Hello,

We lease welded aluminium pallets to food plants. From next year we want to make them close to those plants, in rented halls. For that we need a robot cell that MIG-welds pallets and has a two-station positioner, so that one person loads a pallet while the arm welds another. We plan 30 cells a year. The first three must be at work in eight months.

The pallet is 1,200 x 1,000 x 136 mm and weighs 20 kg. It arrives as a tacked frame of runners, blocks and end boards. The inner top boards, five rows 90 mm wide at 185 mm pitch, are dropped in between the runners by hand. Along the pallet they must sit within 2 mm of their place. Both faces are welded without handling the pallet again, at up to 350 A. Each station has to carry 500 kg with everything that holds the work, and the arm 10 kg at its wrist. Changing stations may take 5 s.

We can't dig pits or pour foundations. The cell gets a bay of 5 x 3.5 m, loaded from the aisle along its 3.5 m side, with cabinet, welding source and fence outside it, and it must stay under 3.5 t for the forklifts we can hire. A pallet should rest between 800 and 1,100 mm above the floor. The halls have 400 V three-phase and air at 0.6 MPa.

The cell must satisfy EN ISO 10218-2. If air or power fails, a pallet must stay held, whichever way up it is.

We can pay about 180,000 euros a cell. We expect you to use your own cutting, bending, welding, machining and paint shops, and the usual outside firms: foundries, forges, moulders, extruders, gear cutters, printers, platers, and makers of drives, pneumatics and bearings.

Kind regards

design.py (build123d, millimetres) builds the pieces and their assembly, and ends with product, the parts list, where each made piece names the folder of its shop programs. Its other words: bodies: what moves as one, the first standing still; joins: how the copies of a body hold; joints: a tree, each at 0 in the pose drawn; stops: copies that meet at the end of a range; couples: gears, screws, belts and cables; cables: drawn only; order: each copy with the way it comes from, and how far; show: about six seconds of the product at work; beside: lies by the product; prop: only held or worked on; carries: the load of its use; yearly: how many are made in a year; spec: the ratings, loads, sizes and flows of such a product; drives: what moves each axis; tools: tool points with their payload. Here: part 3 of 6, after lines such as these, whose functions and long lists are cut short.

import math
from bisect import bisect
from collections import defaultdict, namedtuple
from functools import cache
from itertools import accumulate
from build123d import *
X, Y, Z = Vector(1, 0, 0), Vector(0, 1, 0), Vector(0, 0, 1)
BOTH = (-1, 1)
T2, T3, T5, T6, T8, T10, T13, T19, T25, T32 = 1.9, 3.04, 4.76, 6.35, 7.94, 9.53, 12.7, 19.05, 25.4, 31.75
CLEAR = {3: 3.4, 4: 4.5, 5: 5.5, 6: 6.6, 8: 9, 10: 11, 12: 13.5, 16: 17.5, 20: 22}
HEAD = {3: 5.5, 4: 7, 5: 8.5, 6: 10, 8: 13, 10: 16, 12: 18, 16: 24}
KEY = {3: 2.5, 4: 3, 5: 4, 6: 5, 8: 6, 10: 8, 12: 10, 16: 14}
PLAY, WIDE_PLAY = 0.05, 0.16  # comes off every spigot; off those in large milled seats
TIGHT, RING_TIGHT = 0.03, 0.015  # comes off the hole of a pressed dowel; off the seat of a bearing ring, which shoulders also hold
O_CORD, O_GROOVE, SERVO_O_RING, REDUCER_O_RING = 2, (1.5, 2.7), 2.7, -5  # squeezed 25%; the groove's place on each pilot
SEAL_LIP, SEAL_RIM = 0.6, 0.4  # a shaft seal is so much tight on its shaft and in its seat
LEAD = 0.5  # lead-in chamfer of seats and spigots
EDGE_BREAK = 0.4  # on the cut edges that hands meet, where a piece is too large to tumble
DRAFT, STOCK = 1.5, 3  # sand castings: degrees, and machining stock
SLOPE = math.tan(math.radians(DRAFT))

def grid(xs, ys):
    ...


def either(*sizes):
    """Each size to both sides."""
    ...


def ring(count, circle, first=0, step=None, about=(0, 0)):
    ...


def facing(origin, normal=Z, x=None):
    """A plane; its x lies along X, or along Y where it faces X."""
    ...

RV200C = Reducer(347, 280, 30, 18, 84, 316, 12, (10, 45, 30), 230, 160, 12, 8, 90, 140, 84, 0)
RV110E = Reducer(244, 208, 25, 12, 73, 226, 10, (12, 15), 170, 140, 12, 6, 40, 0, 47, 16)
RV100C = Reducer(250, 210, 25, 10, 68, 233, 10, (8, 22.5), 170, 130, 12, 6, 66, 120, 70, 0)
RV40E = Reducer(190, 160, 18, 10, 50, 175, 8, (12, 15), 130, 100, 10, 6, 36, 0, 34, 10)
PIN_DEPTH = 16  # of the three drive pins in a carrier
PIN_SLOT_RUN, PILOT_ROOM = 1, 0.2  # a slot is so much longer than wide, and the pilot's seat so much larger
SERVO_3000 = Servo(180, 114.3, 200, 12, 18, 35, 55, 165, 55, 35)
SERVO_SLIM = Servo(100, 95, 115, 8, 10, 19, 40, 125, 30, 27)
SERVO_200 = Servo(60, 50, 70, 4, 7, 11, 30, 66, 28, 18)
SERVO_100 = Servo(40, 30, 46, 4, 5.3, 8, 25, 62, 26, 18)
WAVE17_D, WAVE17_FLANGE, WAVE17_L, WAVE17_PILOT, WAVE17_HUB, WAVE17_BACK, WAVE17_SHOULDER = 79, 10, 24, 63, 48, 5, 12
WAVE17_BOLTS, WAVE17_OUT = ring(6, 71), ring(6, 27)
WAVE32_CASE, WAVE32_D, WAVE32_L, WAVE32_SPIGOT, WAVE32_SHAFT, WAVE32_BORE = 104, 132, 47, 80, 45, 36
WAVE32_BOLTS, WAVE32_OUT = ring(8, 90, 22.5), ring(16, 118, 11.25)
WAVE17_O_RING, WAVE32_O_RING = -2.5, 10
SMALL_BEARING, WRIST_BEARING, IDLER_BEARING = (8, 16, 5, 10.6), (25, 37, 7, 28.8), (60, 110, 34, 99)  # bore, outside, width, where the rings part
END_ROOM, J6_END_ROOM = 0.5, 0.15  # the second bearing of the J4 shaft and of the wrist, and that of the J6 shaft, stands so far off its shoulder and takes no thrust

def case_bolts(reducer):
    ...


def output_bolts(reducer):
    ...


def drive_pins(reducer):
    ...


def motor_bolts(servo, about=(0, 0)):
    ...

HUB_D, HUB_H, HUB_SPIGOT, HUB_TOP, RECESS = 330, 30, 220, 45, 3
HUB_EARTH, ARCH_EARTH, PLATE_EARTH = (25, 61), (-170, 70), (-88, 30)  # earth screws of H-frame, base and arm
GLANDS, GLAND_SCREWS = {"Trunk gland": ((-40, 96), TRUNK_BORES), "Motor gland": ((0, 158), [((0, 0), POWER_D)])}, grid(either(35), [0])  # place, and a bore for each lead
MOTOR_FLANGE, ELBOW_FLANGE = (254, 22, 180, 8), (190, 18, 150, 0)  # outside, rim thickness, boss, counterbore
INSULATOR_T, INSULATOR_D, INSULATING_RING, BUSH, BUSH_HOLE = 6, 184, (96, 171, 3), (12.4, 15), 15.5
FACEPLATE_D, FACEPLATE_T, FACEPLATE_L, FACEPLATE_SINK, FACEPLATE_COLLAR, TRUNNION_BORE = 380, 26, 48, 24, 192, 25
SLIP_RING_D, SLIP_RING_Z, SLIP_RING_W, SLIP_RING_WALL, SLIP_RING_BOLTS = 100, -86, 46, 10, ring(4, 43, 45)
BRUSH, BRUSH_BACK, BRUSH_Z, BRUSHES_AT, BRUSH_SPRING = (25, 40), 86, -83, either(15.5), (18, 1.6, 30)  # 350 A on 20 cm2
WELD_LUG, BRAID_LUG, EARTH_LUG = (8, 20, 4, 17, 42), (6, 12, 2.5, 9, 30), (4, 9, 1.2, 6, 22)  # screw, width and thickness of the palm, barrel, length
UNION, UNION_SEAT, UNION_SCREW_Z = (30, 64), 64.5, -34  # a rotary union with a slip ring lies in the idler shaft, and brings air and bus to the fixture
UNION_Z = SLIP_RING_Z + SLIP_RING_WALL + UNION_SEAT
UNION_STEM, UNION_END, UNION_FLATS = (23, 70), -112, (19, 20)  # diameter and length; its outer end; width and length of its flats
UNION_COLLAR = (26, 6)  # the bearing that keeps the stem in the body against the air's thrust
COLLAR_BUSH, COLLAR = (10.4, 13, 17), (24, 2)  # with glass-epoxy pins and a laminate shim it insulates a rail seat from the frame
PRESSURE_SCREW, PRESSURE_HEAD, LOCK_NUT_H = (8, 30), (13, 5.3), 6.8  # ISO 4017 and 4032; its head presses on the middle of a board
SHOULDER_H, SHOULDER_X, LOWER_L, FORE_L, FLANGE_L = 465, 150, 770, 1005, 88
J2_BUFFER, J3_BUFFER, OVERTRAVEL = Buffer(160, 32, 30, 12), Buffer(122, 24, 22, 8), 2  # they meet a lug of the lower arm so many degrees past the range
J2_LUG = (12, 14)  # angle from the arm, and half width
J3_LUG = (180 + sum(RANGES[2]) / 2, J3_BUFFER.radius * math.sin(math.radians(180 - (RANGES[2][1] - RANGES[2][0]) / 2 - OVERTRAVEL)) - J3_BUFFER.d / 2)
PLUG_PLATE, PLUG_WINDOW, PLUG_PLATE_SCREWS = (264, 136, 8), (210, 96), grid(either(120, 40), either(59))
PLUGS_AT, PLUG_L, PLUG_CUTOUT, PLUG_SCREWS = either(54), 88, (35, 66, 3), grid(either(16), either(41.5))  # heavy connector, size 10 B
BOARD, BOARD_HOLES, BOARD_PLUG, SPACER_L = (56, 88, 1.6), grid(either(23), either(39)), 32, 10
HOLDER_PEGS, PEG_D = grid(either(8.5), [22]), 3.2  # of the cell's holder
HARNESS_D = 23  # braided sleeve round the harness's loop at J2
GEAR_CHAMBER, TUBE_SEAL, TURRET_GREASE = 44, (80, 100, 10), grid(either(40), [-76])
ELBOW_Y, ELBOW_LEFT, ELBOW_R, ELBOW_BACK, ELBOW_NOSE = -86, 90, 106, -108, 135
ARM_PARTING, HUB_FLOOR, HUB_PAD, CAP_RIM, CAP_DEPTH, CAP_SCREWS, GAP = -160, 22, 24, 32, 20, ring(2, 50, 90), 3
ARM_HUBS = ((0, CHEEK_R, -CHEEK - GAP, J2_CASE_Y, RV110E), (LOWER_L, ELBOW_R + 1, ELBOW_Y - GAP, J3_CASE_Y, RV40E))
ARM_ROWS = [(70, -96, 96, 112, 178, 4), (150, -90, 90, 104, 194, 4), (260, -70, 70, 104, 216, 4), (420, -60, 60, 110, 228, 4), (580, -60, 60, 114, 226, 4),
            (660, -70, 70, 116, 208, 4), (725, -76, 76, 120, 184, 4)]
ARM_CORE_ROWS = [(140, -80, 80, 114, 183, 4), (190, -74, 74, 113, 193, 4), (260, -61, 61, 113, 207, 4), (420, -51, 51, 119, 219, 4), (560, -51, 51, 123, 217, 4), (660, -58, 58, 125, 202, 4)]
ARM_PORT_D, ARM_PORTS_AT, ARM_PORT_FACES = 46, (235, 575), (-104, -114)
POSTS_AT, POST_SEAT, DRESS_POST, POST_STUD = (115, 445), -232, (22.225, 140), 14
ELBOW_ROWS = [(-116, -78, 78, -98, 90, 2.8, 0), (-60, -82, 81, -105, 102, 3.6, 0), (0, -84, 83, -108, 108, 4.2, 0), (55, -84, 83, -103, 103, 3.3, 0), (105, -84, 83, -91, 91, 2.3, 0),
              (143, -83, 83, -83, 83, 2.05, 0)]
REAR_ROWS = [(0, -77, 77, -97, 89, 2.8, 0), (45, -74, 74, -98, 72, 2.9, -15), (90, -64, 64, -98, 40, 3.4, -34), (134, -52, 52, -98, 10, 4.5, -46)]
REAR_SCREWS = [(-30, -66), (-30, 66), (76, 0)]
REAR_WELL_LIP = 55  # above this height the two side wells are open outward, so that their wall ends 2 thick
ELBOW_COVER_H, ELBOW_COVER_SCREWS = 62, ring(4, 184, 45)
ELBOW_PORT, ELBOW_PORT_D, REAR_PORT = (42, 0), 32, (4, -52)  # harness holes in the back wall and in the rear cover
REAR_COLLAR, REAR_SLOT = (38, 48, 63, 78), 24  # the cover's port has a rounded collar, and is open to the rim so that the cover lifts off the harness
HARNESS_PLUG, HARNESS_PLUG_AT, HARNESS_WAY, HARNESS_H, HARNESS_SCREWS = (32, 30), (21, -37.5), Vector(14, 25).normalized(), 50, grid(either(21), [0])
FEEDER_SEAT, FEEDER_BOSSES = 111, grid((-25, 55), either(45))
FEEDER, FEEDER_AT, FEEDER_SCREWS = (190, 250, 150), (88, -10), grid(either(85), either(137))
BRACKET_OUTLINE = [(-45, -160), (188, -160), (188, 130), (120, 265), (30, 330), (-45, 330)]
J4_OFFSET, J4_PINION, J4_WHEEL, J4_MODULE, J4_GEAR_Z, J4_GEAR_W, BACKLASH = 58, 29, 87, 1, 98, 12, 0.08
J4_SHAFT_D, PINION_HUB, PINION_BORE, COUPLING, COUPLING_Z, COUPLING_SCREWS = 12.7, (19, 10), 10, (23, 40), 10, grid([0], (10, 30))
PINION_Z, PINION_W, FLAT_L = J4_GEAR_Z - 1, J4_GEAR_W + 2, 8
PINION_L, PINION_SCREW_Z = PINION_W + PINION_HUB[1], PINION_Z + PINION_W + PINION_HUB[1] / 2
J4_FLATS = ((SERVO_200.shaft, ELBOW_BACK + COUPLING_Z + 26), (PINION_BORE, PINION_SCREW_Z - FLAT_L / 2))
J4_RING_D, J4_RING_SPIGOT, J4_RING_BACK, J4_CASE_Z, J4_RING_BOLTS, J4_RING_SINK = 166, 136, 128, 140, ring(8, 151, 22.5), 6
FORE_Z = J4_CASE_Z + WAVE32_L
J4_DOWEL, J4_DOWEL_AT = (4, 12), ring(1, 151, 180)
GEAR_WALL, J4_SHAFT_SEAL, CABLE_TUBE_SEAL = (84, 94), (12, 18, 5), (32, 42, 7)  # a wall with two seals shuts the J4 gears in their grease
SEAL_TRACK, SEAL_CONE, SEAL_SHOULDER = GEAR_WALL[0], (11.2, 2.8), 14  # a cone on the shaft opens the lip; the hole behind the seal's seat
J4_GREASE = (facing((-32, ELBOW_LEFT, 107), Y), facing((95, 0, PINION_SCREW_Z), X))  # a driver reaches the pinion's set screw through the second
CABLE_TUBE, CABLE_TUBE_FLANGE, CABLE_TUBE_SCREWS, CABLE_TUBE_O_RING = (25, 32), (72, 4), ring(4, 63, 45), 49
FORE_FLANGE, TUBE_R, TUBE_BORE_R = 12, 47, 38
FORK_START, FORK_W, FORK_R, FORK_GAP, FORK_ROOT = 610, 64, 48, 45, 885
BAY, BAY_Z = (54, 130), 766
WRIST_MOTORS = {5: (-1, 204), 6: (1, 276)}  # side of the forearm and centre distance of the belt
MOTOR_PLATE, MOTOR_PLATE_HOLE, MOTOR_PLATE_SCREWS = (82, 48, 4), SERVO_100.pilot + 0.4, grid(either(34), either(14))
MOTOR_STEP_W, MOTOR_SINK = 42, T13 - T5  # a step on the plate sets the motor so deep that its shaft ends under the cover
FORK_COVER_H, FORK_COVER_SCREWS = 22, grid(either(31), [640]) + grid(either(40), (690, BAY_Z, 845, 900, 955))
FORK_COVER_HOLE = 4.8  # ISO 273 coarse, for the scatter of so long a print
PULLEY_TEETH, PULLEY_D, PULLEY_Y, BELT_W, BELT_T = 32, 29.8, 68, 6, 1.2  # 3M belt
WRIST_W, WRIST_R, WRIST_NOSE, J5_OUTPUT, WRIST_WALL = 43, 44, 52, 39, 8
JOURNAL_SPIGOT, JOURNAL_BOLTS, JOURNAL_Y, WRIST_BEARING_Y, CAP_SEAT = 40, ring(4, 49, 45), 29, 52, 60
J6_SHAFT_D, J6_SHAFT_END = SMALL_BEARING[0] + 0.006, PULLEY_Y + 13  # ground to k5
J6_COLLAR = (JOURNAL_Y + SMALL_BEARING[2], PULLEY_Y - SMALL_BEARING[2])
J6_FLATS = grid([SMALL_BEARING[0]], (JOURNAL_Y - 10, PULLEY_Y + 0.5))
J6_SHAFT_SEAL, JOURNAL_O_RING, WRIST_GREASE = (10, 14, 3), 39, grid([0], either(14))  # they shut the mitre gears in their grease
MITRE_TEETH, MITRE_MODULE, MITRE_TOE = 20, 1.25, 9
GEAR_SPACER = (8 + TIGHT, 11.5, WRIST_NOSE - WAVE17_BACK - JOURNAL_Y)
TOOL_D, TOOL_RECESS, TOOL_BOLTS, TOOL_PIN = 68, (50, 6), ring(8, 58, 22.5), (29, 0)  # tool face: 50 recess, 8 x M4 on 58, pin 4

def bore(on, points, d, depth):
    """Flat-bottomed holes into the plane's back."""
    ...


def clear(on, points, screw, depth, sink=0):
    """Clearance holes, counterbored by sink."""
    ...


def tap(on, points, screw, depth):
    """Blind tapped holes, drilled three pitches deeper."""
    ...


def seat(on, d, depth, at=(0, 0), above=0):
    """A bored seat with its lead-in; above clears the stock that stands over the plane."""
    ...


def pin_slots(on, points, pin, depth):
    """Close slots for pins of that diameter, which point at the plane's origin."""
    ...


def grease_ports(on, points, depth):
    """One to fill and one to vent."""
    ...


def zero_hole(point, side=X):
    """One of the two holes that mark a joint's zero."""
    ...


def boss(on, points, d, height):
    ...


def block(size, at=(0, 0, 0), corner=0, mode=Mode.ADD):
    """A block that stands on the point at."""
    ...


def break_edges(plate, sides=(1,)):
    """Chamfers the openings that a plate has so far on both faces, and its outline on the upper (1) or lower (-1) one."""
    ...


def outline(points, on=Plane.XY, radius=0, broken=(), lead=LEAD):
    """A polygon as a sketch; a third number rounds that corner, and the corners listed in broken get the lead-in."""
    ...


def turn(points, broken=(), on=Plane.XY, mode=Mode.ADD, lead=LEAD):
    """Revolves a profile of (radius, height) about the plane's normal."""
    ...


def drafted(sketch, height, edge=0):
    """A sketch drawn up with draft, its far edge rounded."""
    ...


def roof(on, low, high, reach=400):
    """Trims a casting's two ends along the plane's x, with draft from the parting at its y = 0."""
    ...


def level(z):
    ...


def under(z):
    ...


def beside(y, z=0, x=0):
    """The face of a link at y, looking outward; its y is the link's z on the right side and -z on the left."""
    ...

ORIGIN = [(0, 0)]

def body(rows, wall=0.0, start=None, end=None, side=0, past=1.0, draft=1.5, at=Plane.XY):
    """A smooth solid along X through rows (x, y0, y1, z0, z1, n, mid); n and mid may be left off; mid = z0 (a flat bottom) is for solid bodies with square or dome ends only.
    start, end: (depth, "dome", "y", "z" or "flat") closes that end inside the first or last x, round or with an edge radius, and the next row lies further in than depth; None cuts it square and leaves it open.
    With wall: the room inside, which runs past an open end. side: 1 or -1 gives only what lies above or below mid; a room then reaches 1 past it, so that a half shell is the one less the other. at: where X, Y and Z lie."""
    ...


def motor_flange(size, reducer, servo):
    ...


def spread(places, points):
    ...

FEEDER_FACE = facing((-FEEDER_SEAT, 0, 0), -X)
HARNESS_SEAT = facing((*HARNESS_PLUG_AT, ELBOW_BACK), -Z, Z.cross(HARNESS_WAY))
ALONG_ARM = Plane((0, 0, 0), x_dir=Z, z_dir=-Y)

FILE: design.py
@cache
def lower_arm_casting():
    with BuildPart() as casting:
        add(body([(*row, -ARM_PARTING) for row in ARM_ROWS], at=ALONG_ARM))
        for z in POSTS_AT:
            turn([(0, 160), (20, 160), (15, STOCK - POST_SEAT), (0, STOCK - POST_SEAT)], on=facing((0, 0, z), -Y))
        for (z, radius, rim, case, reducer), buffer, (angle, half) in zip(ARM_HUBS, (J2_BUFFER, J3_BUFFER), (J2_LUG, J3_LUG)):
            height, root = rim - 2 - ARM_PARTING, facing((0, ARM_PARTING, z), Y, Z.rotate(Axis.Y, angle))
            wide, tip = half + height * SLOPE, buffer.radius + 12
            add(drafted(outline([(radius - 30, -wide), (tip, -wide), (tip, wide), (radius - 30, wide)], root, 5), height))
            axis, floor = facing((0, 0, z), -Y, Z if z else -Z), reducer.length - case
            crown = floor + HUB_FLOOR + CAP_DEPTH
            turn([(0, -rim), (radius - (rim - ARM_PARTING) * SLOPE, -rim), (radius, -ARM_PARTING), (radius - 16, crown, 36), (0, crown)], on=axis)
            skirt, knee = radius - 9, reducer.flange + reducer.screw + 4 - case
            turn([(0, -rim), (skirt, -rim), (skirt - 1.6, knee, 6), (reducer.pilot / 2 + 3, floor - RECESS, 4), (14, floor - RECESS), (12, floor + 6), (0, floor + 6)], on=axis,
                 mode=Mode.SUBTRACT)
            cap = (reducer.out_circle + CAP_RIM) / 2
            turn([(0, crown), (cap - 2, crown), (cap - 3, floor + HUB_FLOOR + STOCK), (0, floor + HUB_FLOOR + STOCK)], on=axis, mode=Mode.SUBTRACT)
    return casting.part


def lower_arm_prints():
    with BuildPart() as prints:
        for z in ARM_PORTS_AT:
            turn([(0, 65), (ARM_PORT_D / 2 - 2.5, 65), (ARM_PORT_D / 2 + 0.5, 150), (0, 150)], on=facing((0, 0, z), -Y))
    return prints.part


@cache
def lower_arm_core():
    with BuildPart() as core:
        add(body([(*row, -ARM_PARTING) for row in ARM_CORE_ROWS], start=(18, "flat"), end=(18, "flat"), at=ALONG_ARM))
        add(lower_arm_prints())
        turn([(0, 200), (14, 200), (18, 240), (0, 240)], on=facing((0, 0, POSTS_AT[1]), -Y), mode=Mode.SUBTRACT)
    return core.part


def make_lower_arm():
    with BuildPart() as arm:
        add(lower_arm_casting())
        add(lower_arm_core(), mode=Mode.SUBTRACT)
        for z, radius, _, case, reducer in ARM_HUBS:
            floor = case - reducer.length
            seat(facing((0, floor + RECESS, z), Y), reducer.out + PILOT_ROOM, RECESS)
            seat(beside(floor - HUB_FLOOR - CAP_DEPTH, z), reducer.out_circle + CAP_RIM, CAP_DEPTH)
            boss(beside(floor - HUB_FLOOR, z), ORIGIN, HUB_PAD, STOCK)  # pad and hole by which it is held on the router
            clear(beside(floor - HUB_FLOOR - STOCK, z), ORIGIN, 6, HUB_FLOOR + STOCK)
            clear(beside(floor - HUB_FLOOR, z), output_bolts(reducer), reducer.out_screw, HUB_FLOOR)
            pin_slots(beside(floor - HUB_FLOOR, z), drive_pins(reducer), reducer.pin, HUB_FLOOR)
            tap(beside(floor - HUB_FLOOR, z), CAP_SCREWS, 5, 13)
            zero_hole((radius - 1, floor + 10, z))
        posts = grid([0], POSTS_AT)
        bore(beside(POST_SEAT - STOCK), posts, 40, STOCK)
        tap(beside(POST_SEAT), posts, 8, 18)
    return arm.part


def hub_cap(reducer):
    rim, top = (reducer.out_circle + CAP_RIM) / 2 - 0.4, CAP_DEPTH + 6
    with BuildPart() as cap:
        turn([(rim, 0), (rim, CAP_DEPTH + 2, 2), (42, top, 60), (0, top), (0, top - 3), (42, top - 3, 60), (rim - 3, CAP_DEPTH - 1), (rim - 3, 0)])
        boss(Plane.XY, CAP_SCREWS, 16, top - 2)
        clear(level(top), CAP_SCREWS, 5, top, 7)
    return cap.part


def make_shoulder_cap():
    return hub_cap(RV110E)


def make_elbow_cap():
    return hub_cap(RV40E)


def make_dress_post():
    d, length = DRESS_POST
    with BuildPart() as post:
        turn([(0, -POST_STUD), (4, -POST_STUD), (4, -2.5), (3.1, -2.5), (3.1, 0), (d / 2, 0), (d / 2, length), (0, length)], (1,))
        tap(level(length), ORIGIN, 8, 12)
        clear(facing((d / 2, 0, 20), X), ORIGIN, 6, d)  # for a tommy bar
    return post.part


ALONG_ELBOW = Plane((0, 0, 0), x_dir=Z, z_dir=X)
ACROSS = facing((0, 0, 0), Y, X)


@cache
def elbow_casting():
    with BuildPart() as nose:
        add(body(ELBOW_ROWS, at=ALONG_ELBOW))
        roof(facing((0, 0, 0), Y, Z), ELBOW_BACK - 5, ELBOW_NOSE + 5)
    with BuildPart() as casting:
        turn([(0, ELBOW_Y - 6), (ELBOW_R, ELBOW_Y - 6), (ELBOW_R - 4, ELBOW_LEFT + 6), (0, ELBOW_LEFT + 6)], on=facing((0, 0, 0), Y, Z))
        turn([(0, 70), (J3_BUFFER.d / 2 + 1, 70), (J3_BUFFER.d / 2 + 1, 6 - ELBOW_Y), (0, 6 - ELBOW_Y)], on=facing((0, 0, J3_BUFFER.radius), -Y, Z))
        reach = -J4_GREASE[0].origin.X
        side = [(-11, 11, 10), (reach, 12.5), (reach + 12, 12, 10)]
        extrude(outline(side + [(x, -y, *corner) for x, y, *corner in side[::-1]], J4_GREASE[0].offset(6)), -26)
        roof(facing((0, 0, 0), Z, Y), ELBOW_Y - 5, ELBOW_LEFT + 5)
        add(nose.part)
        turn([(0, -15), (14, -15), (11, 0, 2), (0, 0)], on=J4_GREASE[1])
        for y, z in FEEDER_BOSSES:
            turn([(0, 70), (17, 70), (12, FEEDER_SEAT + STOCK), (0, FEEDER_SEAT + STOCK)], on=facing((0, y, z), -X))
    return casting.part


@cache
def elbow_core():
    with BuildPart() as wall:
        turn([(CABLE_TUBE[1] / 2 + 2, GEAR_WALL[0]), (2 * ELBOW_R, GEAR_WALL[0]), (2 * ELBOW_R, GEAR_WALL[1]), (CABLE_TUBE[1] / 2 + 2, GEAR_WALL[1])])
    with BuildPart() as core:
        turn([(0, ELBOW_Y - 45), (72, ELBOW_Y - 42), (72, ELBOW_Y + 22), (96, ELBOW_Y + 30, 5), (94, ELBOW_LEFT - 24, 5), (82, ELBOW_LEFT - 16), (82, ELBOW_LEFT + 42), (0, ELBOW_LEFT + 45)], on=ACROSS)
        turn([(0, 60), (56, 60), (76, 96, 4), (76, ELBOW_NOSE - 21, 3), (65, ELBOW_NOSE - 18), (65, ELBOW_NOSE + 42), (0, ELBOW_NOSE + 45)])
        boss(level(ELBOW_BACK + 14), [(-J4_OFFSET, 0)], 44, 180)
        add(wall.part, mode=Mode.SUBTRACT)
    return core.part


def make_elbow_housing():
    with BuildPart() as housing:
        add(elbow_casting())
        add(elbow_core(), mode=Mode.SUBTRACT)
        block((300, ELBOW_LEFT - ELBOW_Y, ELBOW_NOSE - ELBOW_BACK), (0, (ELBOW_LEFT + ELBOW_Y) / 2, ELBOW_BACK), mode=Mode.INTERSECT)
        seat(beside(ELBOW_Y), ELBOW_FLANGE[2], 25)
        tap(beside(ELBOW_Y), case_bolts(RV40E), RV40E.screw, 17)
        tap(beside(ELBOW_LEFT), ELBOW_COVER_SCREWS, 5, 12)
        bore(level(ELBOW_NOSE), ORIGIN, J4_RING_SPIGOT + 2 * O_GROOVE[1], O_GROOVE[0])
        seat(level(ELBOW_NOSE - O_GROOVE[0]), J4_RING_SPIGOT, 21 - O_GROOVE[0])
        bore(level(ELBOW_NOSE), J4_DOWEL_AT, J4_DOWEL[0] - TIGHT, J4_DOWEL[1] / 2 + 2)
        seat(level(GEAR_WALL[1]), *CABLE_TUBE_SEAL[1:], above=STOCK)
        seat(level(GEAR_WALL[1]), *J4_SHAFT_SEAL[1:], (-J4_OFFSET, 0))  # it lies within the opening of the nose, for boring bar and press
        bore(level(GEAR_WALL[1]), [(-J4_OFFSET, 0)], SEAL_SHOULDER, GEAR_WALL[1] - GEAR_WALL[0])
        for port, depth in zip(J4_GREASE, (26, 30)):
            grease_ports(port, ORIGIN, depth)
        bore(beside(ELBOW_Y, J3_BUFFER.radius), ORIGIN, J3_BUFFER.screw, 22)  # its screw goes in with sealant
        zero_hole((ELBOW_R - 1, ELBOW_Y + 12, 0))
        tap(level(ELBOW_NOSE), J4_RING_BOLTS, 5, 12)
        seat(under(ELBOW_BACK), SERVO_200.pilot, 16, (-J4_OFFSET, 0))
        tap(under(ELBOW_BACK), motor_bolts(SERVO_200, (-J4_OFFSET, 0)) + REAR_SCREWS, 4, 10.5)
        tap(HARNESS_SEAT, HARNESS_SCREWS, 4, 10.5)
        bore(under(ELBOW_BACK), [ELBOW_PORT], ELBOW_PORT_D, 40)
        bore(FEEDER_FACE.offset(STOCK), FEEDER_BOSSES, 40, STOCK)
        tap(FEEDER_FACE, FEEDER_BOSSES, 8, 16)
    return housing.part


def make_elbow_flange():
    return motor_flange(ELBOW_FLANGE, RV40E, SERVO_SLIM)


def screw_wells(skin, points, screw, height, floor):
    """Sinks a cover's screws into wells that stand on its rim."""
    with BuildPart() as walls:
        boss(Plane.XY, points, HEAD[screw] + 7, height)
        add(skin, mode=Mode.INTERSECT)
    add(walls.part)
    clear(level(height), points, screw, height, height - floor)


def make_elbow_cover():
    r, h = ELBOW_R - 4, ELBOW_COVER_H
    with BuildPart() as skin:
        turn([(0, 0), (r, 0), (r - 4, h - 24, 40), (r - 34, h, 30), (0, h)])
    with BuildPart() as cover:
        add(skin.part)
        turn([(0, 0), (r - 3, 0), (r - 7, h - 25.5, 37), (r - 35, h - 3, 27), (0, h - 3)], mode=Mode.SUBTRACT)
        screw_wells(skin.part, ELBOW_COVER_SCREWS, 5, h, 31)
    return cover.part


def make_rear_cover():
    skin, height, well = body(REAR_ROWS, end=(12, "flat"), draft=0, at=ALONG_ELBOW), REAR_ROWS[-1][0], HEAD[4] + 1.5
    with BuildPart() as cover:
        add(skin)
        add(body(REAR_ROWS, 3, end=(12, "flat"), draft=0, at=ALONG_ELBOW), mode=Mode.SUBTRACT)
        screw_wells(skin, REAR_SCREWS, 4, height, 12)
        for x, y in REAR_SCREWS[:2]:
            block((well, 2 * well, height), (x, y + math.copysign(well, y), REAR_WELL_LIP), mode=Mode.SUBTRACT)
        inside, outside, near, far = REAR_COLLAR
        bore(beside(90), [REAR_PORT], (inside + outside) / 2, 50)
        turn([(inside / 2, near, 2), (outside / 2, near, 2), (outside / 2, far, 2), (inside / 2, far, 2)], on=ACROSS.shift_origin(ACROSS.from_local_coords(REAR_PORT)))
        block((REAR_SLOT, 40, -REAR_PORT[1]), (REAR_PORT[0], far, 0), mode=Mode.SUBTRACT)
    return cover.part


def make_feeder_bracket():
    with BuildPart() as bracket:
        extrude(outline(BRACKET_OUTLINE, radius=15), T6)
        break_edges(bracket, BOTH)
        clear(level(T6), FEEDER_BOSSES, 8, T6)
        bore(level(T6), spread([FEEDER_AT], FEEDER_SCREWS), 6, T6)
    return bracket.part


def gear_outline(teeth, z):
    """Involute teeth of 20 degrees, one of them on +x."""
    pitch, angle = J4_MODULE * teeth / 2, math.radians(20)
    base, root, tip = pitch * math.cos(angle), pitch - 1.25 * J4_MODULE, pitch + J4_MODULE

    def flank(r, k, side):
        roll = math.acos(min(base / r, 1))
        half = (math.pi * J4_MODULE / 2 - BACKLASH) / (2 * pitch) + math.tan(angle) - angle - math.tan(roll) + roll
        return Vector(r, 0, z).rotate(Axis.Z, 360 * k / teeth + side * math.degrees(half))

    edges = []
    for k in range(teeth):
        rising, falling = [flank(r, k, -1) for r in (root, pitch, tip)], [flank(r, k, 1) for r in (tip, pitch, root)]
        edges += [Edge.make_three_point_arc(*rising), Edge.make_line(rising[2], falling[0]), Edge.make_three_point_arc(*falling), Edge.make_line(falling[2], flank(root, k + 1, -1))]
    return Face(Wire(edges))


def make_j4_wheel(to_grind=0):
    top = J4_GEAR_W + 12
    with BuildPart() as wheel:
        extrude(gear_outline(J4_WHEEL, 0), J4_GEAR_W)
        boss(Plane.XY, ORIGIN, WAVE32_SHAFT + 16, top)
        seat(level(top), WAVE32_SHAFT - 2 * to_grind, top)
        bore(facing((WAVE32_SHAFT / 2 + 8, 0, top - 6), X), ORIGIN, 5, 9)
    return wheel.part


def make_j4_pinion():
    inside, lead = PINION_BORE / 2, 0.3
    with BuildPart() as pinion:
        extrude(gear_outline(J4_PINION, 0), PINION_W)
        boss(level(PINION_W), ORIGIN, *PINION_HUB)
        turn([(0, 0), (inside + lead, 0), (inside, lead), (inside, PINION_L), (0, PINION_L)], mode=Mode.SUBTRACT)
        bore(facing((PINION_HUB[0] / 2, 0, PINION_SCREW_Z - PINION_Z), X), ORIGIN, 4, 7)
    return pinion.part


def make_j4_shaft(ground=True):
    start, neck, tip = ELBOW_BACK + SERVO_200.reach + 1, ELBOW_BACK + COUPLING_Z + COUPLING[1], J4_RING_BACK + SMALL_BEARING[2]
    tail, r, nose, journal = (SERVO_200.shaft - 0.02) / 2, J4_SHAFT_D / 2, (PINION_BORE - 0.02) / 2, SMALL_BEARING[0] / 2
    with BuildPart() as shaft:  # passes the J3 motor
        turn([(0, start), (tail, start), (tail, neck), (r, neck), (r, PINION_Z - SEAL_CONE[1]), (SEAL_CONE[0] / 2, PINION_Z), (nose, PINION_Z), (nose, J4_RING_BACK),
              (journal, J4_RING_BACK), (journal, tip), (0, tip)], (1, 7, 9))
        if ground:  # the track of its seal
            turn([(J4_SHAFT_SEAL[0] / 2, SEAL_TRACK), (r + 1, SEAL_TRACK), (r + 1, PINION_Z), (J4_SHAFT_SEAL[0] / 2, PINION_Z)], mode=Mode.SUBTRACT)
        for d, z in J4_FLATS:
            flat(d, z, FLAT_L)
    return shaft.part


def make_cable_tube():
    inside, outside, rim, start, face = CABLE_TUBE[0] / 2, CABLE_TUBE[1] / 2, CABLE_TUBE_FLANGE[0] / 2, GEAR_WALL[0] - 2, FORE_Z + RECESS
    with BuildPart() as tube:  # turns with the forearm, and keeps the wrist's leads off the reducer's fast shaft and out of its grease
        turn([(inside, start), (outside, start), (outside, face), (rim, face), (rim, face + CABLE_TUBE_FLANGE[1]), (inside, face + CABLE_TUBE_FLANGE[1])], (0, 1, 5), lead=3 * LEAD)
        clear(level(face + CABLE_TUBE_FLANGE[1]), CABLE_TUBE_SCREWS, 4, CABLE_TUBE_FLANGE[1])
    return tube.part


def make_j4_ring():
    spigot, rim, top = (J4_RING_SPIGOT - WIDE_PLAY) / 2, J4_RING_D / 2, FORE_Z - 1
    with BuildPart() as cup:
        turn([(25, J4_RING_BACK), (spigot, J4_RING_BACK), (spigot, ELBOW_NOSE), (rim, ELBOW_NOSE), (rim, top), (WAVE32_D / 2 + 2, top), (WAVE32_D / 2 + 2, J4_CASE_Z + 20),
              (WAVE32_CASE / 2, J4_CASE_Z + 20), (WAVE32_CASE / 2, J4_CASE_Z), (25, J4_CASE_Z)], (1, 4, 5, 7))
        clear(level(top), J4_RING_BOLTS, 5, top - ELBOW_NOSE, J4_RING_SINK)
        clear(level(J4_CASE_Z), WAVE32_BOLTS, 5, J4_CASE_Z - J4_RING_BACK)
        seat(under(J4_RING_BACK), SMALL_BEARING[1], SMALL_BEARING[2] + END_ROOM, (-J4_OFFSET, 0))
        bore(under(J4_RING_BACK), [(-J4_OFFSET, 0)], 13, SMALL_BEARING[2] + 1.5)
        bore(under(ELBOW_NOSE), J4_DOWEL_AT, J4_DOWEL[0] + TIGHT, J4_DOWEL[1] / 2 + 2)
        zero_hole((rim, 0, top - 10))
    return cup.part


def fork_outline(inset=0, on=Plane.XZ):
    """The wrist end of the forearm from the side, which the covers follow."""
    r, start = FORK_R - inset, FORK_START + inset
    with BuildSketch(on) as side:
        with BuildLine():
            FilletPolyline((-r, FORE_L), (-r, start + 60), (16 - r, start), (r - 16, start), (r, start + 60), (r, FORE_L), radius=22 - inset)
            ThreePointArc((r, FORE_L), (0, FORE_L + r), (-r, FORE_L))
        make_face()
    return side.sketch


@cache
def forearm_casting():
    gap = [(-FORK_GAP, FORK_ROOT, 38), (FORK_GAP, FORK_ROOT, 38), (FORK_GAP, FORE_L + 80), (-FORK_GAP, FORE_L + 80)]
    with BuildPart() as fork:
        extrude(fork_outline(), FORK_W + 6, both=True)
        roof(facing((0, 0, 0), Z, Y), -FORK_W - STOCK, FORK_W + STOCK)
        for side in BOTH:
            wider = [(y * 1.04, z - 14 * bool(corner), *corner) for y, z, *corner in gap]
            loft([outline(gap, Plane.YZ), outline(wider, Plane.YZ.offset(side * (FORK_R + 2)))], mode=Mode.SUBTRACT)
    neck = FORE_Z + FORE_FLANGE
    with BuildPart() as casting:
        add(fork.part)
        turn([(0, FORE_Z - 4), (WAVE32_D / 2, FORE_Z - 4), (WAVE32_D / 2, neck + 1), (TUBE_R + 4, neck + 4), (TUBE_R, neck + 40, 100), (TUBE_R - 1, FORK_START + 80), (0, FORK_START + 80)])
        roof(facing((0, 0, 0), Y, Z), FORE_Z - 3.5, FORE_L + 2 * FORK_R)
    return casting.part


@cache
def forearm_core():
    with BuildPart() as prints:
        with BuildSketch(facing((0, 0, BAY_Z), Y)):
            RectangleRounded(*BAY, 8)
        extrude(amount=FORK_W + 50, both=True)
        roof(facing((0, 0, 0), Z, Y), -FORK_W - 40, FORK_W + 40)
        roof(facing((0, 0, 0), Y, Z), BAY_Z - BAY[1] / 2 + 0.1, BAY_Z + BAY[1] / 2 - 0.1)
    with BuildPart() as core:
        add(prints.part)
        turn([(0, FORE_Z - 62), (TUBE_BORE_R, FORE_Z - 60), (TUBE_BORE_R, BAY_Z - 70), (0, BAY_Z - 70)])
        block((2 * FORK_R - 18, 2 * FORK_W - 32, 185), (0, 0, FORK_START + 60), 10)
    return core.part


def make_forearm():
    with BuildPart() as arm:
        add(forearm_casting())
        add(forearm_core(), mode=Mode.SUBTRACT)
        split(bisect_by=level(FORE_Z))
        turn([(TUBE_R + 6, FORE_Z + FORE_FLANGE), (80, FORE_Z + FORE_FLANGE), (80, FORE_Z + FORE_FLANGE + 6), (TUBE_R + 6, FORE_Z + FORE_FLANGE + 6)], mode=Mode.SUBTRACT)
        seat(under(FORE_Z), WAVE32_SPIGOT, RECESS + 1)
        clear(under(FORE_Z), WAVE32_OUT, 5, FORE_FLANGE)
        for side, centres in WRIST_MOTORS.values():
            block((200, 20, 600), (0, side * (FORK_W + 10), FORK_START - 50), mode=Mode.SUBTRACT)
            tap(beside(side * FORK_W), [(x, -side * z) for x, z in FORK_COVER_SCREWS], 4, 9.5)
            tap(beside(side * FORK_W, FORE_L - centres), MOTOR_PLATE_SCREWS, 4, 9.5)
        cheeks = arm.faces().filter_by(Plane.XZ).sort_by(Axis.Y)
        rims = arm.edges().filter_by(GeomType.CIRCLE).filter_by(lambda edge: math.isclose(edge.radius, WAVE32_D / 2))
        chamfer([*cheeks[0].outer_wire().edges(), *cheeks[-1].outer_wire().edges(), *rims], EDGE_BREAK)
        right, left = beside(-FORK_W, FORE_L), beside(FORK_W, FORE_L)
        seat(right, WAVE17_D + 1, FORK_W - J5_OUTPUT - WAVE17_L + WAVE17_FLANGE)
        bore(right, ORIGIN, WAVE17_PILOT, FORK_W)
        seat(left, CAP_SEAT, FORK_W)
        bore(left, WAVE17_BOLTS, 4, 2 * FORK_W)
        zero_hole((WAVE32_D / 2, 0, FORE_Z + FORE_FLANGE / 2))
        zero_hole((FORK_R, FORK_W - 9, FORE_L))
    return arm.part


def make_fork_cover():
    with BuildPart() as skin:
        extrude(fork_outline(0.5, Plane.XY), FORK_COVER_H)
        fillet(skin.faces().sort_by(Axis.Z)[-1].edges(), 11)
    with BuildPart() as room:
        extrude(fork_outline(3, Plane.XY), FORK_COVER_H - 2.5)
        fillet(room.faces().sort_by(Axis.Z)[-1].edges(), 8.5)
    with BuildPart() as cover:
        add(skin.part)
        add(room.part, mode=Mode.SUBTRACT)
        screw_wells(skin.part, FORK_COVER_SCREWS, 4, FORK_COVER_H, 12)
        bore(level(FORK_COVER_H), FORK_COVER_SCREWS, FORK_COVER_HOLE, FORK_COVER_H)
    return cover.part

def make_motor_plate():
    with BuildPart() as plate:
        with BuildSketch():
            RectangleRounded(*MOTOR_PLATE)
            with Locations(*MOTOR_PLATE_SCREWS):
                SlotOverall(8, CLEAR[4], rotation=90, mode=Mode.SUBTRACT)  # the belt is tensioned in these slots
        extrude(amount=T5)
        block((MOTOR_STEP_W, MOTOR_PLATE[1], MOTOR_SINK), (0, 0, -MOTOR_SINK))
        bore(level(T5), ORIGIN, MOTOR_PLATE_HOLE, T13)
        bore(level(T5), motor_bolts(SERVO_100), SERVO_100.screw, T13)
    return plate.part


@cache
def wrist_casting():
    with BuildPart() as casting:
        turn([(0, -WRIST_W - 3), (WRIST_R - 4, -WRIST_W - 3), (WRIST_R, -WRIST_W + 12, 20), (WRIST_R, WRIST_W - 12, 20), (WRIST_R - 4, WRIST_W + 3), (0, WRIST_W + 3)], on=facing((0, 0, 0), Y, -Z))
        turn([(0, 0), (36, 0), (WRIST_W - 1, WRIST_NOSE - 8, 20), (WRIST_W - 1, WRIST_NOSE + 3), (0, WRIST_NOSE + 3)])
        roof(facing((0, 0, 0), Z, Y), -WRIST_W - 2.5, WRIST_W + 2.5)
        roof(facing((0, 0, 0), Y, Z), -2 * WRIST_R, WRIST_NOSE + 2.5)
    return casting.part


@cache
def wrist_core():
    with BuildPart() as core:
        turn([(0, -26), (17, -26, 4), (17, WRIST_W + 35), (0, WRIST_W + 36)], on=ACROSS)
        turn([(0, 5), (14, 5), (21, 24), (21, WRIST_NOSE + 35), (0, WRIST_NOSE + 36)])
    return core.part


def make_wrist_housing():
    with BuildPart() as housing:
        add(wrist_casting())
        add(wrist_core(), mode=Mode.SUBTRACT)
        block((200, 2 * WRIST_W, 200), (0, 0, WRIST_NOSE - 200), mode=Mode.INTERSECT)
        bore(beside(-WRIST_W), ORIGIN, WAVE17_PILOT + 3, 2)
        seat(beside(2 - WRIST_W), WAVE17_HUB, WRIST_W - 2 - J5_OUTPUT)
        clear(beside(-J5_OUTPUT), WAVE17_OUT, 5, WRIST_WALL)
        seat(beside(WRIST_W), JOURNAL_SPIGOT, WRIST_W + J5_OUTPUT - WRIST_WALL)
        tap(beside(WRIST_W), JOURNAL_BOLTS, 3, 7)
        seat(level(WRIST_NOSE), WAVE17_HUB, WAVE17_BACK + 1)
        tap(level(WRIST_NOSE), WAVE17_BOLTS, 4, 10.5)
        grease_ports(under(-WRIST_R), WRIST_GREASE, WRIST_R - 15)
        zero_hole((WRIST_R, 25, 0))
    return housing.part


def make_wrist_journal(to_grind=0):
    race, width, spigot, neck = SMALL_BEARING[1] / 2 - to_grind, SMALL_BEARING[2], (JOURNAL_SPIGOT - PLAY) / 2 + to_grind, WRIST_BEARING[0] / 2 + to_grind
    seal, floor = J6_SHAFT_SEAL[1] / 2, JOURNAL_Y + width + J6_SHAFT_SEAL[2] + 1
    shoulder, step = WRIST_BEARING_Y - END_ROOM, PULLEY_Y - width - J6_END_ROOM
    with BuildPart() as journal:  # the wrist's second pivot; the J6 shaft runs inside it
        turn([(race, JOURNAL_Y), (spigot, JOURNAL_Y), (spigot, WRIST_W), (28.5, WRIST_W), (28.5, WRIST_W + 4), (14.3, WRIST_W + 4), (14.3, shoulder), (neck, shoulder),
              (neck, PULLEY_Y), (race, PULLEY_Y), (race, step), (6.25, step), (6.25, floor), (seal, floor), (seal, JOURNAL_Y + width), (race, JOURNAL_Y + width)],
             (0, 1, 8, 9), lead=LEAD + to_grind)
        o_ring_groove(JOURNAL_SPIGOT, JOURNAL_O_RING, to_grind)
        clear(level(WRIST_W + 4), JOURNAL_BOLTS, 3, 4)
    return journal.part


def make_bearing_cap():
    race, floor, spigot = (WRIST_BEARING[1] - RING_TIGHT) / 2, WRIST_BEARING_Y + WRIST_BEARING[2], CAP_SEAT / 2 - 0.2
    with BuildPart() as cap:  # it centres itself on the journal before its screws are tightened
        turn([(race, WRIST_BEARING_Y), (spigot, WRIST_BEARING_Y), (spigot, FORK_W), (40, FORK_W), (40, FORK_W + 4), (race - 2, FORK_W + 4), (race - 2, floor), (race, floor)], (0, 1, 4))
        clear(level(FORK_W + 4), WAVE17_BOLTS, 4, 4)
    return cap.part


def flat(shaft, start, length):
    """A flat for a set screw, on the +x side of a shaft."""
    block((2, shaft, length), (shaft / 2 + 0.5, 0, start), mode=Mode.SUBTRACT)


def make_j6_shaft(to_grind=0):
    r, collar, end = J6_SHAFT_D / 2 + to_grind, J6_SHAFT_SEAL[0] / 2 + to_grind, J6_SHAFT_END
    with BuildPart() as shaft:  # both bearings are pressed up to its collar, on which the seal runs
        turn([(0, MITRE_TOE), (r, MITRE_TOE), (r, J6_COLLAR[0]), (collar, J6_COLLAR[0]), (collar, J6_COLLAR[1]), (r, J6_COLLAR[1]), (r, end), (0, end)], (1, 4, 6), lead=LEAD + to_grind)
        for d, z in J6_FLATS:
            flat(d, z, FLAT_L)
    return shaft.part


def make_gear_spacer(to_grind=0):
    inside, outside, length = GEAR_SPACER
    with BuildPart() as sleeve:  # between the driven mitre gear and the shoulder of its shaft; ground to the gear's mounting distance
        turn([(inside / 2, -to_grind), (outside / 2, -to_grind), (outside / 2, length + to_grind), (inside / 2, length + to_grind)])
    return sleeve.part


def make_wrist_ring():
    case, top = WAVE17_D / 2, WAVE17_L - 3
    with BuildPart() as collar:
        turn([(case, 0.5), (WRIST_R, 0.5), (WRIST_R, top), (case + 0.5, top), (case + 0.5, top - 5), (WAVE17_PILOT / 2 + 0.25, top - 5), (WAVE17_PILOT / 2 + 0.25, WAVE17_FLANGE), (case, WAVE17_FLANGE)],
             (0, 1, 2))
        clear(level(top - 5), WAVE17_BOLTS, 4, top - 5 - WAVE17_FLANGE)
        zero_hole((0, WRIST_R, WAVE17_FLANGE + 3), Y)
    return collar.part


def make_tool_flange():
    top, hub, recess = FLANGE_L - WRIST_NOSE - WAVE17_L, WAVE17_HUB / 2, TOOL_RECESS[0] / 2
    with BuildPart() as flange:
        turn([(7, 0), (hub, 0), (hub, -2), (TOOL_D / 2, -2), (TOOL_D / 2, top), (recess, top), (recess, top - TOOL_RECESS[1]), (7, top - TOOL_RECESS[1])], (2, 3, 4, 5))
        clear(level(top), WAVE17_OUT, 5, top)
        bore(level(top), TOOL_BOLTS + [TOOL_PIN], 4, top + 2)
        zero_hole((0, TOOL_D / 2, top / 3), Y)
    return flange.part


def make_plug_plate():
    with BuildPart() as plate:
        with BuildSketch():
            RectangleRounded(*PLUG_PLATE)
            with Locations(*grid(PLUGS_AT, [0])):
                RectangleRounded(*PLUG_CUTOUT, mode=Mode.SUBTRACT)
        extrude(amount=T5)
        clear(level(T5), PLUG_PLATE_SCREWS, 5, T5)
        bore(level(T5), spread(grid(PLUGS_AT, [0]), PLUG_SCREWS), 4, T5)
        bore(level(T5), BOARD_HOLES, 3, T5)
        bore(level(T5), [PLATE_EARTH], EARTH_LUG[0], T5)
    return plate.part


def make_battery_board():
    with BuildPart() as board:
        block(BOARD, corner=2)
        bore(level(BOARD[2]), BOARD_HOLES, 3.2, BOARD[2])
        bore(level(BOARD[2]), HOLDER_PEGS, PEG_D, BOARD[2])
    return board.part


# ---- Bought pieces; rolling elements, the teeth of belts and reducers, and the insides of units are left out
def hexagon_socket(on, across, depth):
    with BuildSketch(on) as socket:
        RegularPolygon(across / 2, 6, major_radius=False)
    extrude(socket.sketch, -depth, mode=Mode.SUBTRACT)


def make_screw(d, length):
    with BuildPart() as screw:
        turn([(0, -length), (d / 2, -length), (d / 2, 0), (HEAD[d] / 2, 0), (HEAD[d] / 2, 0.9 * d), (HEAD[d] / 2 - 0.09 * d, d), (0, d)])
        hexagon_socket(level(d), KEY[d], 0.55 * d)
    return screw.part


def make_set_screw(d, length):
    with BuildPart() as screw:
        turn([(0, -length), (d / 2, -length), (d / 2, 0), (0, 0)], (1,))
        hexagon_socket(Plane.XY, d / 2, 0.4 * length)
    return screw.part


def hexagon(across, height):
    with BuildSketch() as flats:
        RegularPolygon(across / 2, 6, major_radius=False)
    extrude(flats.sketch, height)


def make_pressure_screw():
    with BuildPart() as screw:
        hexagon(*PRESSURE_HEAD)
        boss(under(0), ORIGIN, *PRESSURE_SCREW)
    return screw.part


def make_lock_nut():
    with BuildPart() as nut:
        hexagon(PRESSURE_HEAD[0], LOCK_NUT_H)
        bore(level(LOCK_NUT_H), ORIGIN, PRESSURE_SCREW[0], LOCK_NUT_H)
    return nut.part


def make_dowel(d, length):
    with BuildPart() as pin:
        turn([(0, 0), (d / 2, 0), (d / 2, length), (0, length)], (1, 2), lead=d / 10)
    return pin.part


def make_ring(inside, outside, width):
    with BuildPart() as hoop:
        turn([(inside / 2, 0), (outside / 2, 0), (outside / 2, width), (inside / 2, width)])
    return hoop.part


def make_inner_ring(bearing):
    return make_ring(bearing[0], bearing[3], bearing[2])


def make_outer_ring(bearing):
    return make_ring(bearing[3] + 0.1, bearing[1], bearing[2])


def make_spherical_ring(inner):
    """The outer ring of the idler's bearing, or the inner one with its rollers."""
    with BuildPart() as hoop:
        add(make_ring(*IDLER_BEARING[:3]))
        with Locations((0, 0, IDLER_BEARING[2] / 2)):
            Sphere(IDLER_BEARING[3] / 2 - PLAY * inner, mode=Mode.INTERSECT if inner else Mode.SUBTRACT)
    return hoop.part


def o_ring_bore(pilot):
    return round(pilot - 2 * O_GROOVE[0])


def o_ring_groove(pilot, z, stock=0):
    r, (depth, width) = pilot / 2, O_GROOVE
    turn([(r - depth, z - width / 2), (r + stock, z - width / 2), (r + stock, z + width / 2), (r - depth, z + width / 2)], mode=Mode.SUBTRACT)


def make_o_ring(inside):
    with BuildPart() as seal:
        Torus((inside + O_CORD) / 2, O_CORD / 2)
    return seal.part


def make_shaft_seal(shaft, housing, width):
    inside, outside = shaft / 2, housing / 2
    wall = min(2, (outside - inside) / 3)
    with BuildPart() as seal:
        turn([(inside, 0), (inside + wall, 0), (inside + wall, width - wall), (outside - wall, width - wall), (outside - wall, 0), (outside, 0), (outside, width), (inside, width)])
    return seal.part


def make_pressed_seal(shaft, housing, width):
    return make_shaft_seal(shaft - SEAL_LIP, housing + SEAL_RIM, width)


def make_brush():
    with BuildPart() as brush:  # bedded in on the slip ring
        with BuildSketch():
            with Locations((BRUSH_BACK, BRUSHES_AT[1])):
                Rectangle(BRUSH_BACK - 20, BRUSH[0], align=(Align.MAX, Align.CENTER))
            Circle(SLIP_RING_D / 2, mode=Mode.SUBTRACT)
        extrude(amount=BRUSH[1] / 2, both=True)
    return brush.part


def make_buffer(size):
    with BuildPart() as buffer:
        turn([(0, 0), (size.d / 2, 0), (size.d / 2, size.length, 2), (0, size.length)])
        clear(level(size.length), ORIGIN, size.screw, size.length, size.screw)
    return buffer.part


def make_insulating_bush():
    return make_ring(*BUSH, INSULATOR_T + FACEPLATE_L - FACEPLATE_SINK + INSULATING_RING[2] - 0.5)


def make_collar_bush():
    inside, outside, length = COLLAR_BUSH
    with BuildPart() as bush:
        turn([(inside / 2, -length), (outside / 2, -length), (outside / 2, 0), (COLLAR[0] / 2, 0), (COLLAR[0] / 2, COLLAR[1]), (inside / 2, COLLAR[1])])
    return bush.part


def make_grommet(hole, wall):
    r = hole / 2
    with BuildPart() as grommet:  # its bead snaps behind the wall
        turn([(r - 3, -wall - 3), (r - 0.5, -wall - 3), (r + 1, -wall), (r + 0.2, -wall), (r + 0.2, 0), (r + 4, 0), (r + 4, 2.5, 1.5), (r - 3, 2.5, 1.5)])
    return grommet.part


def make_turret_gland():
    with BuildPart() as gland:  # its web grips the wrapped leads
        add(make_grommet(ARM_PORT_D, 17))
        boss(level(-6), ORIGIN, ARM_PORT_D - 2, 6)
        bore(Plane.XY, ORIGIN, HARNESS_D, 6)
    return gland.part


def make_gland(leads, screws=GLAND_SCREWS):
    with BuildPart() as gland:
        block((math.dist(*screws) + 14, 56, 6), corner=8)
        turn([(0, 0), (25, 0), (25, 10), (27, 10), (27, 24, 3), (0, 24)])
        for at, d in leads:
            bore(level(24), [at], d + 0.5, 24)
        clear(level(6), screws, 6, 6)
    return gland.part


def union_stem(play=0):
    (d, length), (collar, width) = UNION_STEM, UNION_COLLAR
    with BuildPart() as stem:
        boss(level(UNION_END), ORIGIN, d + play, length)
        boss(level(UNION_END + length - width - play / 2), ORIGIN, collar + play, width + play)
    return stem.part


def make_rotary_union_body():
    d, length = UNION
    with BuildPart() as case:
        turn([(0, UNION_Z - length), ((d - PLAY) / 2, UNION_Z - length), ((d - PLAY) / 2, UNION_Z), (0, UNION_Z)], (1, 2))
        add(union_stem(0.1), mode=Mode.SUBTRACT)
        flat(d, UNION_SCREW_Z - FLAT_L / 2, FLAT_L)
    return case.part


def make_rotary_union_stem():
    d, (across, reach) = UNION_STEM[0], UNION_FLATS
    with BuildPart() as stem:
        add(union_stem())
        for y in either((across + d) / 2):
            block((d, d, reach), (0, y, UNION_END), mode=Mode.SUBTRACT)
    return stem.part


def make_lug(screw, width, thickness, barrel, length):
    with BuildPart() as lug:
        block((1.5 * width, width, thickness), (width / 4, 0, 0), width / 3)
        boss(facing((0.8 * width, 0, barrel / 2 + 0.2), X), ORIGIN, barrel, length - 0.8 * width)
        clear(level(thickness), ORIGIN, screw, thickness)
    return lug.part


def servo_section(servo, z, relieved=True):
    with BuildSketch(level(z)) as shape:
        Rectangle(servo.frame, servo.frame)
        Circle(servo.circle / 2 + 1.2 * servo.screw, mode=Mode.INTERSECT)
        if relieved:
            with PolarLocations(servo.circle / 2 + 20, 4, 45):
                SlotCenterToCenter(40, HEAD[servo.screw] * 1.3, mode=Mode.SUBTRACT)
    return shape.sketch


def servo_sockets(servo):
    """The mouths of the power and brake socket, and of the encoder socket. A motor that lies inside a casting has both on its tail, under the cover."""
    if servo in (SERVO_SLIM, SERVO_100):
        across = X if servo is SERVO_100 else Y
        return [facing(side * 0.16 * servo.frame * across - (servo.stack + servo.brake + servo.encoder + 1) * Z, -Z) for side in BOTH]
    return [facing((0.66 * servo.frame, 0, 0.2 * servo.frame - servo.stack), X), facing((0.5 * servo.frame, 0, -servo.stack - servo.brake - servo.encoder / 2), X)]


def plug_outlet(servo):
    """Where the lead leaves a motor's plug, and its direction: straight on the large motors, angled on the others."""
    return (0.28 * servo.frame * Z, Z) if servo.frame > SERVO_SLIM.frame else (Vector(0.24, 0, 0.11) * servo.frame, X)


def make_motor_plug(servo):
    outlet, along = plug_outlet(servo)
    r = 0.1 * servo.frame
    with BuildPart() as plug:
        if along == Z:
            turn([(0, 0), (r, 0), (r, r), (0.8 * r, r), (0.8 * r, 2.2 * r), (0.6 * r, outlet.Z), (0, outlet.Z)])
        else:
            turn([(0, 0), (r, 0), (r, 2 * outlet.Z, 0.2 * r), (0, 2 * outlet.Z)])
            boss(facing(outlet, -X), ORIGIN, 1.6 * r, outlet.X)
    return plug.part


def make_stator(servo):
    rotor, pilot, nose = 0.26 * servo.frame + 0.5, (servo.pilot - PLAY) / 2, 5 if servo.frame > 60 else 2.5
    socket = servo_sockets(servo)[0]
    with BuildPart() as stator:
        extrude(servo_section(servo, 0, False), -servo.lip)
        extrude(servo_section(servo, 0), -servo.stack)
        boss(Plane.XY, ORIGIN, 2 * pilot, nose)
        if socket.z_dir == X:
            boss(socket.offset(-0.2 * servo.frame), ORIGIN, 0.24 * servo.frame, 0.2 * servo.frame)
        if servo.frame > 60:
            o_ring_groove(servo.pilot, SERVO_O_RING)
            with Locations(*[(x, side * servo.frame / 2, -0.6 * servo.stack) for x in either(0, 9, 18, 27) for side in BOTH]):
                Box(4, 5, 0.55 * servo.stack, mode=Mode.SUBTRACT)  # cooling ribs
        clear(Plane.XY, motor_bolts(servo), servo.screw, servo.lip)
        bore(level(nose), ORIGIN, servo.shaft + 0.1, servo.stack + nose)
        bore(level(-servo.lip - 6), ORIGIN, 2 * rotor, servo.stack - servo.lip - 14)
    return stator.part


def make_rotor(servo):
    with BuildPart() as rotor:
        boss(under(servo.reach), ORIGIN, servo.shaft - 0.02, servo.reach + servo.stack + servo.brake + servo.encoder / 2)
        boss(level(8.1 - servo.stack), ORIGIN, 0.52 * servo.frame, servo.stack - servo.lip - 14.2)  # magnets
        boss(level(-servo.stack - 5), ORIGIN, 0.6 * servo.frame, 4)  # brake disc
        boss(level(-servo.stack - servo.brake - servo.encoder / 2), ORIGIN, 0.45 * servo.frame, 1.5)  # code disc
        if servo.frame > 60:
            block((5, 6, 28), (servo.shaft / 2, 0, servo.reach - 30))  # key
            bore(level(servo.reach), ORIGIN, 6, 16)
        else:
            flat(servo.shaft, 4, servo.reach)
    return rotor.part


def make_brake(servo):
    with BuildPart() as brake:
        extrude(servo_section(servo, -servo.stack), -servo.brake)
        bore(level(-servo.stack), ORIGIN, 0.6 * servo.frame + 2, 5.3)
        bore(level(-servo.stack), ORIGIN, servo.shaft + 2, servo.brake)
        if servo.frame > SERVO_SLIM.frame:
            boss(under(-servo.stack - servo.brake), ring(4, 0.88 * servo.frame, 25), HEAD[4], 3)  # heads of the tie screws
            with Locations(*[(side * servo.frame / 2, y, -servo.stack - servo.brake / 2) for y in either(0, 9, 18, 27) for side in BOTH]):
                Box(5, 4, servo.brake - 8, mode=Mode.SUBTRACT)  # cooling ribs
    return brake.part


def make_encoder(servo):
    top, r = -servo.stack - servo.brake, 0.36 * servo.frame
    with BuildPart() as encoder:
        turn([(0, top), (r, top), (0.95 * r, top - servo.encoder, 0.15 * r), (0, top - servo.encoder)])
        for socket in servo_sockets(servo):
            if socket.origin.Z < top:
                boss(socket.offset(-0.2 * servo.frame), ORIGIN, 0.15 * servo.frame, 0.2 * servo.frame)
        if servo.frame > SERVO_SLIM.frame:
            block((0.5 * r, 1.4 * r, 4), (-0.25 * r, 0, top - servo.encoder - 4), 3)  # lid of the terminals
        bore(level(top), ORIGIN, 0.52 * servo.frame, 0.7 * servo.encoder)
    return encoder.part


def pinion_d(servo):
    return servo.shaft + 22


def make_reducer_case(reducer):
    inside, pilot, rim = reducer.out / 2 + 9, (reducer.pilot - PLAY) / 2, reducer.d / 2
    with BuildPart() as case:
        turn([(inside, -reducer.back), (pilot, -reducer.back), (pilot, 0), (rim, 0), (rim, reducer.flange), (pilot, reducer.flange), (pilot, reducer.length - 6), (inside, reducer.length - 6)], (1, 6))
        clear(level(reducer.flange), case_bolts(reducer), reducer.screw, reducer.flange)
        if reducer is RV200C:  # sold with its gear case and motor seat
            motor, height = (reducer.offset, 0), reducer.seat - reducer.back
            boss(level(-reducer.seat), ORIGIN, reducer.pilot - 4, height)
            block((SERVO_3000.frame + 2, SERVO_3000.frame + 2, height), (*motor, -reducer.seat), 12)
            bore(level(-reducer.back), ORIGIN, reducer.out, 38)
            bore(level(-reducer.back), ORIGIN, reducer.bore, height)
            bore(under(-reducer.seat), [motor], SERVO_3000.pilot, 6)
            bore(under(-reducer.seat), [motor], pinion_d(SERVO_3000) + 3, height - 2)
            bore(under(-reducer.seat), motor_bolts(SERVO_3000, motor), SERVO_3000.screw, 22)
        else:
            o_ring_groove(reducer.pilot, REDUCER_O_RING)
    return case.part


def make_reducer_carrier(reducer, servo):
    with BuildPart() as carrier:
        boss(level(1 - reducer.back), ORIGIN, reducer.out - PLAY, reducer.length + reducer.back - 1)
        for z in (4.05, 14.95):
            boss(level(z), ORIGIN, reducer.out + 16, 10)  # the two cycloid discs
        if reducer.offset:
            gear_z = servo.reach - 20 - reducer.seat
            boss(level(gear_z), ORIGIN, 2 * reducer.offset - pinion_d(servo) - 2, 18)  # centre gear
            boss(level(gear_z), ORIGIN, reducer.bore + 20, -gear_z)
            if reducer is RV100C:
                boss(under(0), ORIGIN, TUBE_SEAL[0], GEAR_CHAMBER + TUBE_SEAL[2] + 1)  # centre tube, which keeps the grease from the cables
            bore(level(reducer.length), ORIGIN, reducer.bore, reducer.length + reducer.seat)
        else:
            bore(level(reducer.length - 3), ORIGIN, reducer.bore, reducer.length + reducer.back)
        bore(level(reducer.length), output_bolts(reducer), reducer.out_screw, 21)
        if reducer.pin:
            bore(level(reducer.length), drive_pins(reducer), reducer.pin - TIGHT, PIN_DEPTH)
    return carrier.part


def make_main_bearing(reducer):
    return make_ring(reducer.out + PLAY, reducer.out + 18, 12)


def make_lip_seal(reducer):
    return make_shaft_seal(reducer.out + PLAY, reducer.out + 18, 6)


def make_input_gear(reducer, servo):
    start, end, d = (servo.reach - 31, servo.reach + 8, pinion_d(servo)) if reducer.offset else (10, reducer.seat + reducer.length - 8, reducer.bore - 2)
    with BuildPart() as gear:
        boss(level(start), ORIGIN, d, end - start)
        bore(level(servo.reach), ORIGIN, servo.shaft, servo.reach)
        block((5.4, 6.02, servo.reach - 1), (servo.shaft / 2, 0, 0), mode=Mode.SUBTRACT)
        clear(level(end), ORIGIN, 6, end, end - servo.reach - 2)
    return gear.part


def make_wave17_case(sealed=False):
    inside, hub, rim, pilot, top = WAVE17_SHOULDER / 2 + PLAY, WAVE17_HUB / 2, (WAVE17_D - PLAY) / 2, (WAVE17_PILOT - PLAY) / 2, WAVE17_L - 3
    with BuildPart() as case:
        turn([(inside, -WAVE17_BACK), (hub - PLAY / 2, -WAVE17_BACK), (hub - PLAY / 2, 0), (rim, 0), (rim, WAVE17_FLANGE), (pilot, WAVE17_FLANGE), (pilot, top), (hub + PLAY, top), (hub + PLAY, 18),
              (hub + 3 + PLAY, 18), (hub + 3 + PLAY, 12), (hub + PLAY, 12), (hub + PLAY, 1.5), (inside, 1.5)])
        clear(level(WAVE17_FLANGE), WAVE17_BOLTS, 4, WAVE17_FLANGE)
        if sealed:
            o_ring_groove(WAVE17_HUB, WAVE17_O_RING)
    return case.part


def make_wave17_output():
    hub = (WAVE17_HUB - PLAY) / 2
    with BuildPart() as cup:  # flexspline and crossed-roller inner ring
        turn([(hub - 1.5, 2), (hub, 2), (hub, 12.05), (hub + 3, 12.05), (hub + 3, 17.95), (hub, 17.95), (hub, WAVE17_L), (0, WAVE17_L), (0, 13), (hub - 1.5, 13)])
        bore(level(WAVE17_L), WAVE17_OUT, 5, 9.5)
    return cup.part


def make_wave17_generator(shaft, flat_at):
    shoulder = WAVE17_SHOULDER / 2
    with BuildPart() as generator:
        turn([(0, -shaft), (3.99, -shaft), (3.99, -WAVE17_BACK), (shoulder, -WAVE17_BACK), (shoulder, 1.55), (22, 1.55), (22, 9), (5, 9), (5, 12.95), (0, 12.95)])
        flat(8, -flat_at - 3, 5.8)
    return generator.part


def make_wave32_case():
    inside, r = WAVE32_SHAFT / 2 + PLAY, (WAVE32_CASE - PLAY) / 2
    with BuildPart() as case:
        turn([(inside, 0), (r, 0), (r, 31), (r + 2.5, 31), (r + 2.5, 37), (r, 37), (r, 40), (42, 40), (42, 12), (inside, 12)])
        bore(under(0), WAVE32_BOLTS, 5, 10)
        o_ring_groove(WAVE32_CASE, WAVE32_O_RING)
    return case.part


def make_wave32_output():
    inside, r, spigot = WAVE32_SHAFT / 2 + PLAY, WAVE32_CASE / 2 + PLAY, (WAVE32_SPIGOT - PLAY) / 2
    face, groove = WAVE32_L + RECESS, (CABLE_TUBE_O_RING + O_CORD - O_GROOVE[1]) / 2
    with BuildPart() as hat:  # flexspline and crossed-roller outer ring
        turn([(inside, 41), (40, 41), (40, 13), (41.5, 13), (41.5, 41), (r, 41), (r, 37.05), (r + 2.5, 37.05), (r + 2.5, 30.95), (r, 30.95), (r, 26), (WAVE32_D / 2, 26), (WAVE32_D / 2, WAVE32_L),
              (spigot, WAVE32_L), (spigot, WAVE32_L + RECESS), (inside, WAVE32_L + RECESS)])
        bore(level(WAVE32_L), WAVE32_OUT, 5, 10)
        bore(level(face), CABLE_TUBE_SCREWS, 4, 7.5)
        turn([(groove, face), (groove, face - O_GROOVE[0]), (groove + O_GROOVE[1], face - O_GROOVE[0]), (groove + O_GROOVE[1], face)], mode=Mode.SUBTRACT)
    return hat.part


def make_wave32_generator():
    inside, r, end = WAVE32_BORE / 2, WAVE32_SHAFT / 2 - 0.01, J4_GEAR_Z - J4_CASE_Z
    with BuildPart() as generator:
        turn([(inside, end), (r, end), (r, 12.05), (39.5, 12.05), (39.5, 26), (r + 3, 26), (r + 3, 40.95), (r, 40.95), (r, WAVE32_L), (inside, WAVE32_L)])
        flat(WAVE32_SHAFT, end + 13, 10)
    return generator.part


def make_coupling():
    with BuildPart() as sleeve:
        add(make_ring(SERVO_200.shaft, *COUPLING))
        bore(facing((COUPLING[0] / 2, 0, 0), X), COUPLING_SCREWS, 4, 7)
    return sleeve.part


def make_pulley():
    r = PULLEY_D / 2
    with BuildPart() as pulley:
        turn([(4, 0), (5.2, 0), (5.2, 1), (9, 1), (9, 5.4), (r + 1.5, 5.4), (r + 1.5, 6), (r, 6), (r, 13), (r + 1.5, 13), (r + 1.5, 13.6), (r - 3, 13.6), (r - 3, 13), (4, 13)])
        bore(level(13), ring(PULLEY_TEETH, PULLEY_D - 0.6), 1.8, 7)
        bore(facing((9, 0, 3.2), X), ORIGIN, 3, 6)
    return pulley.part
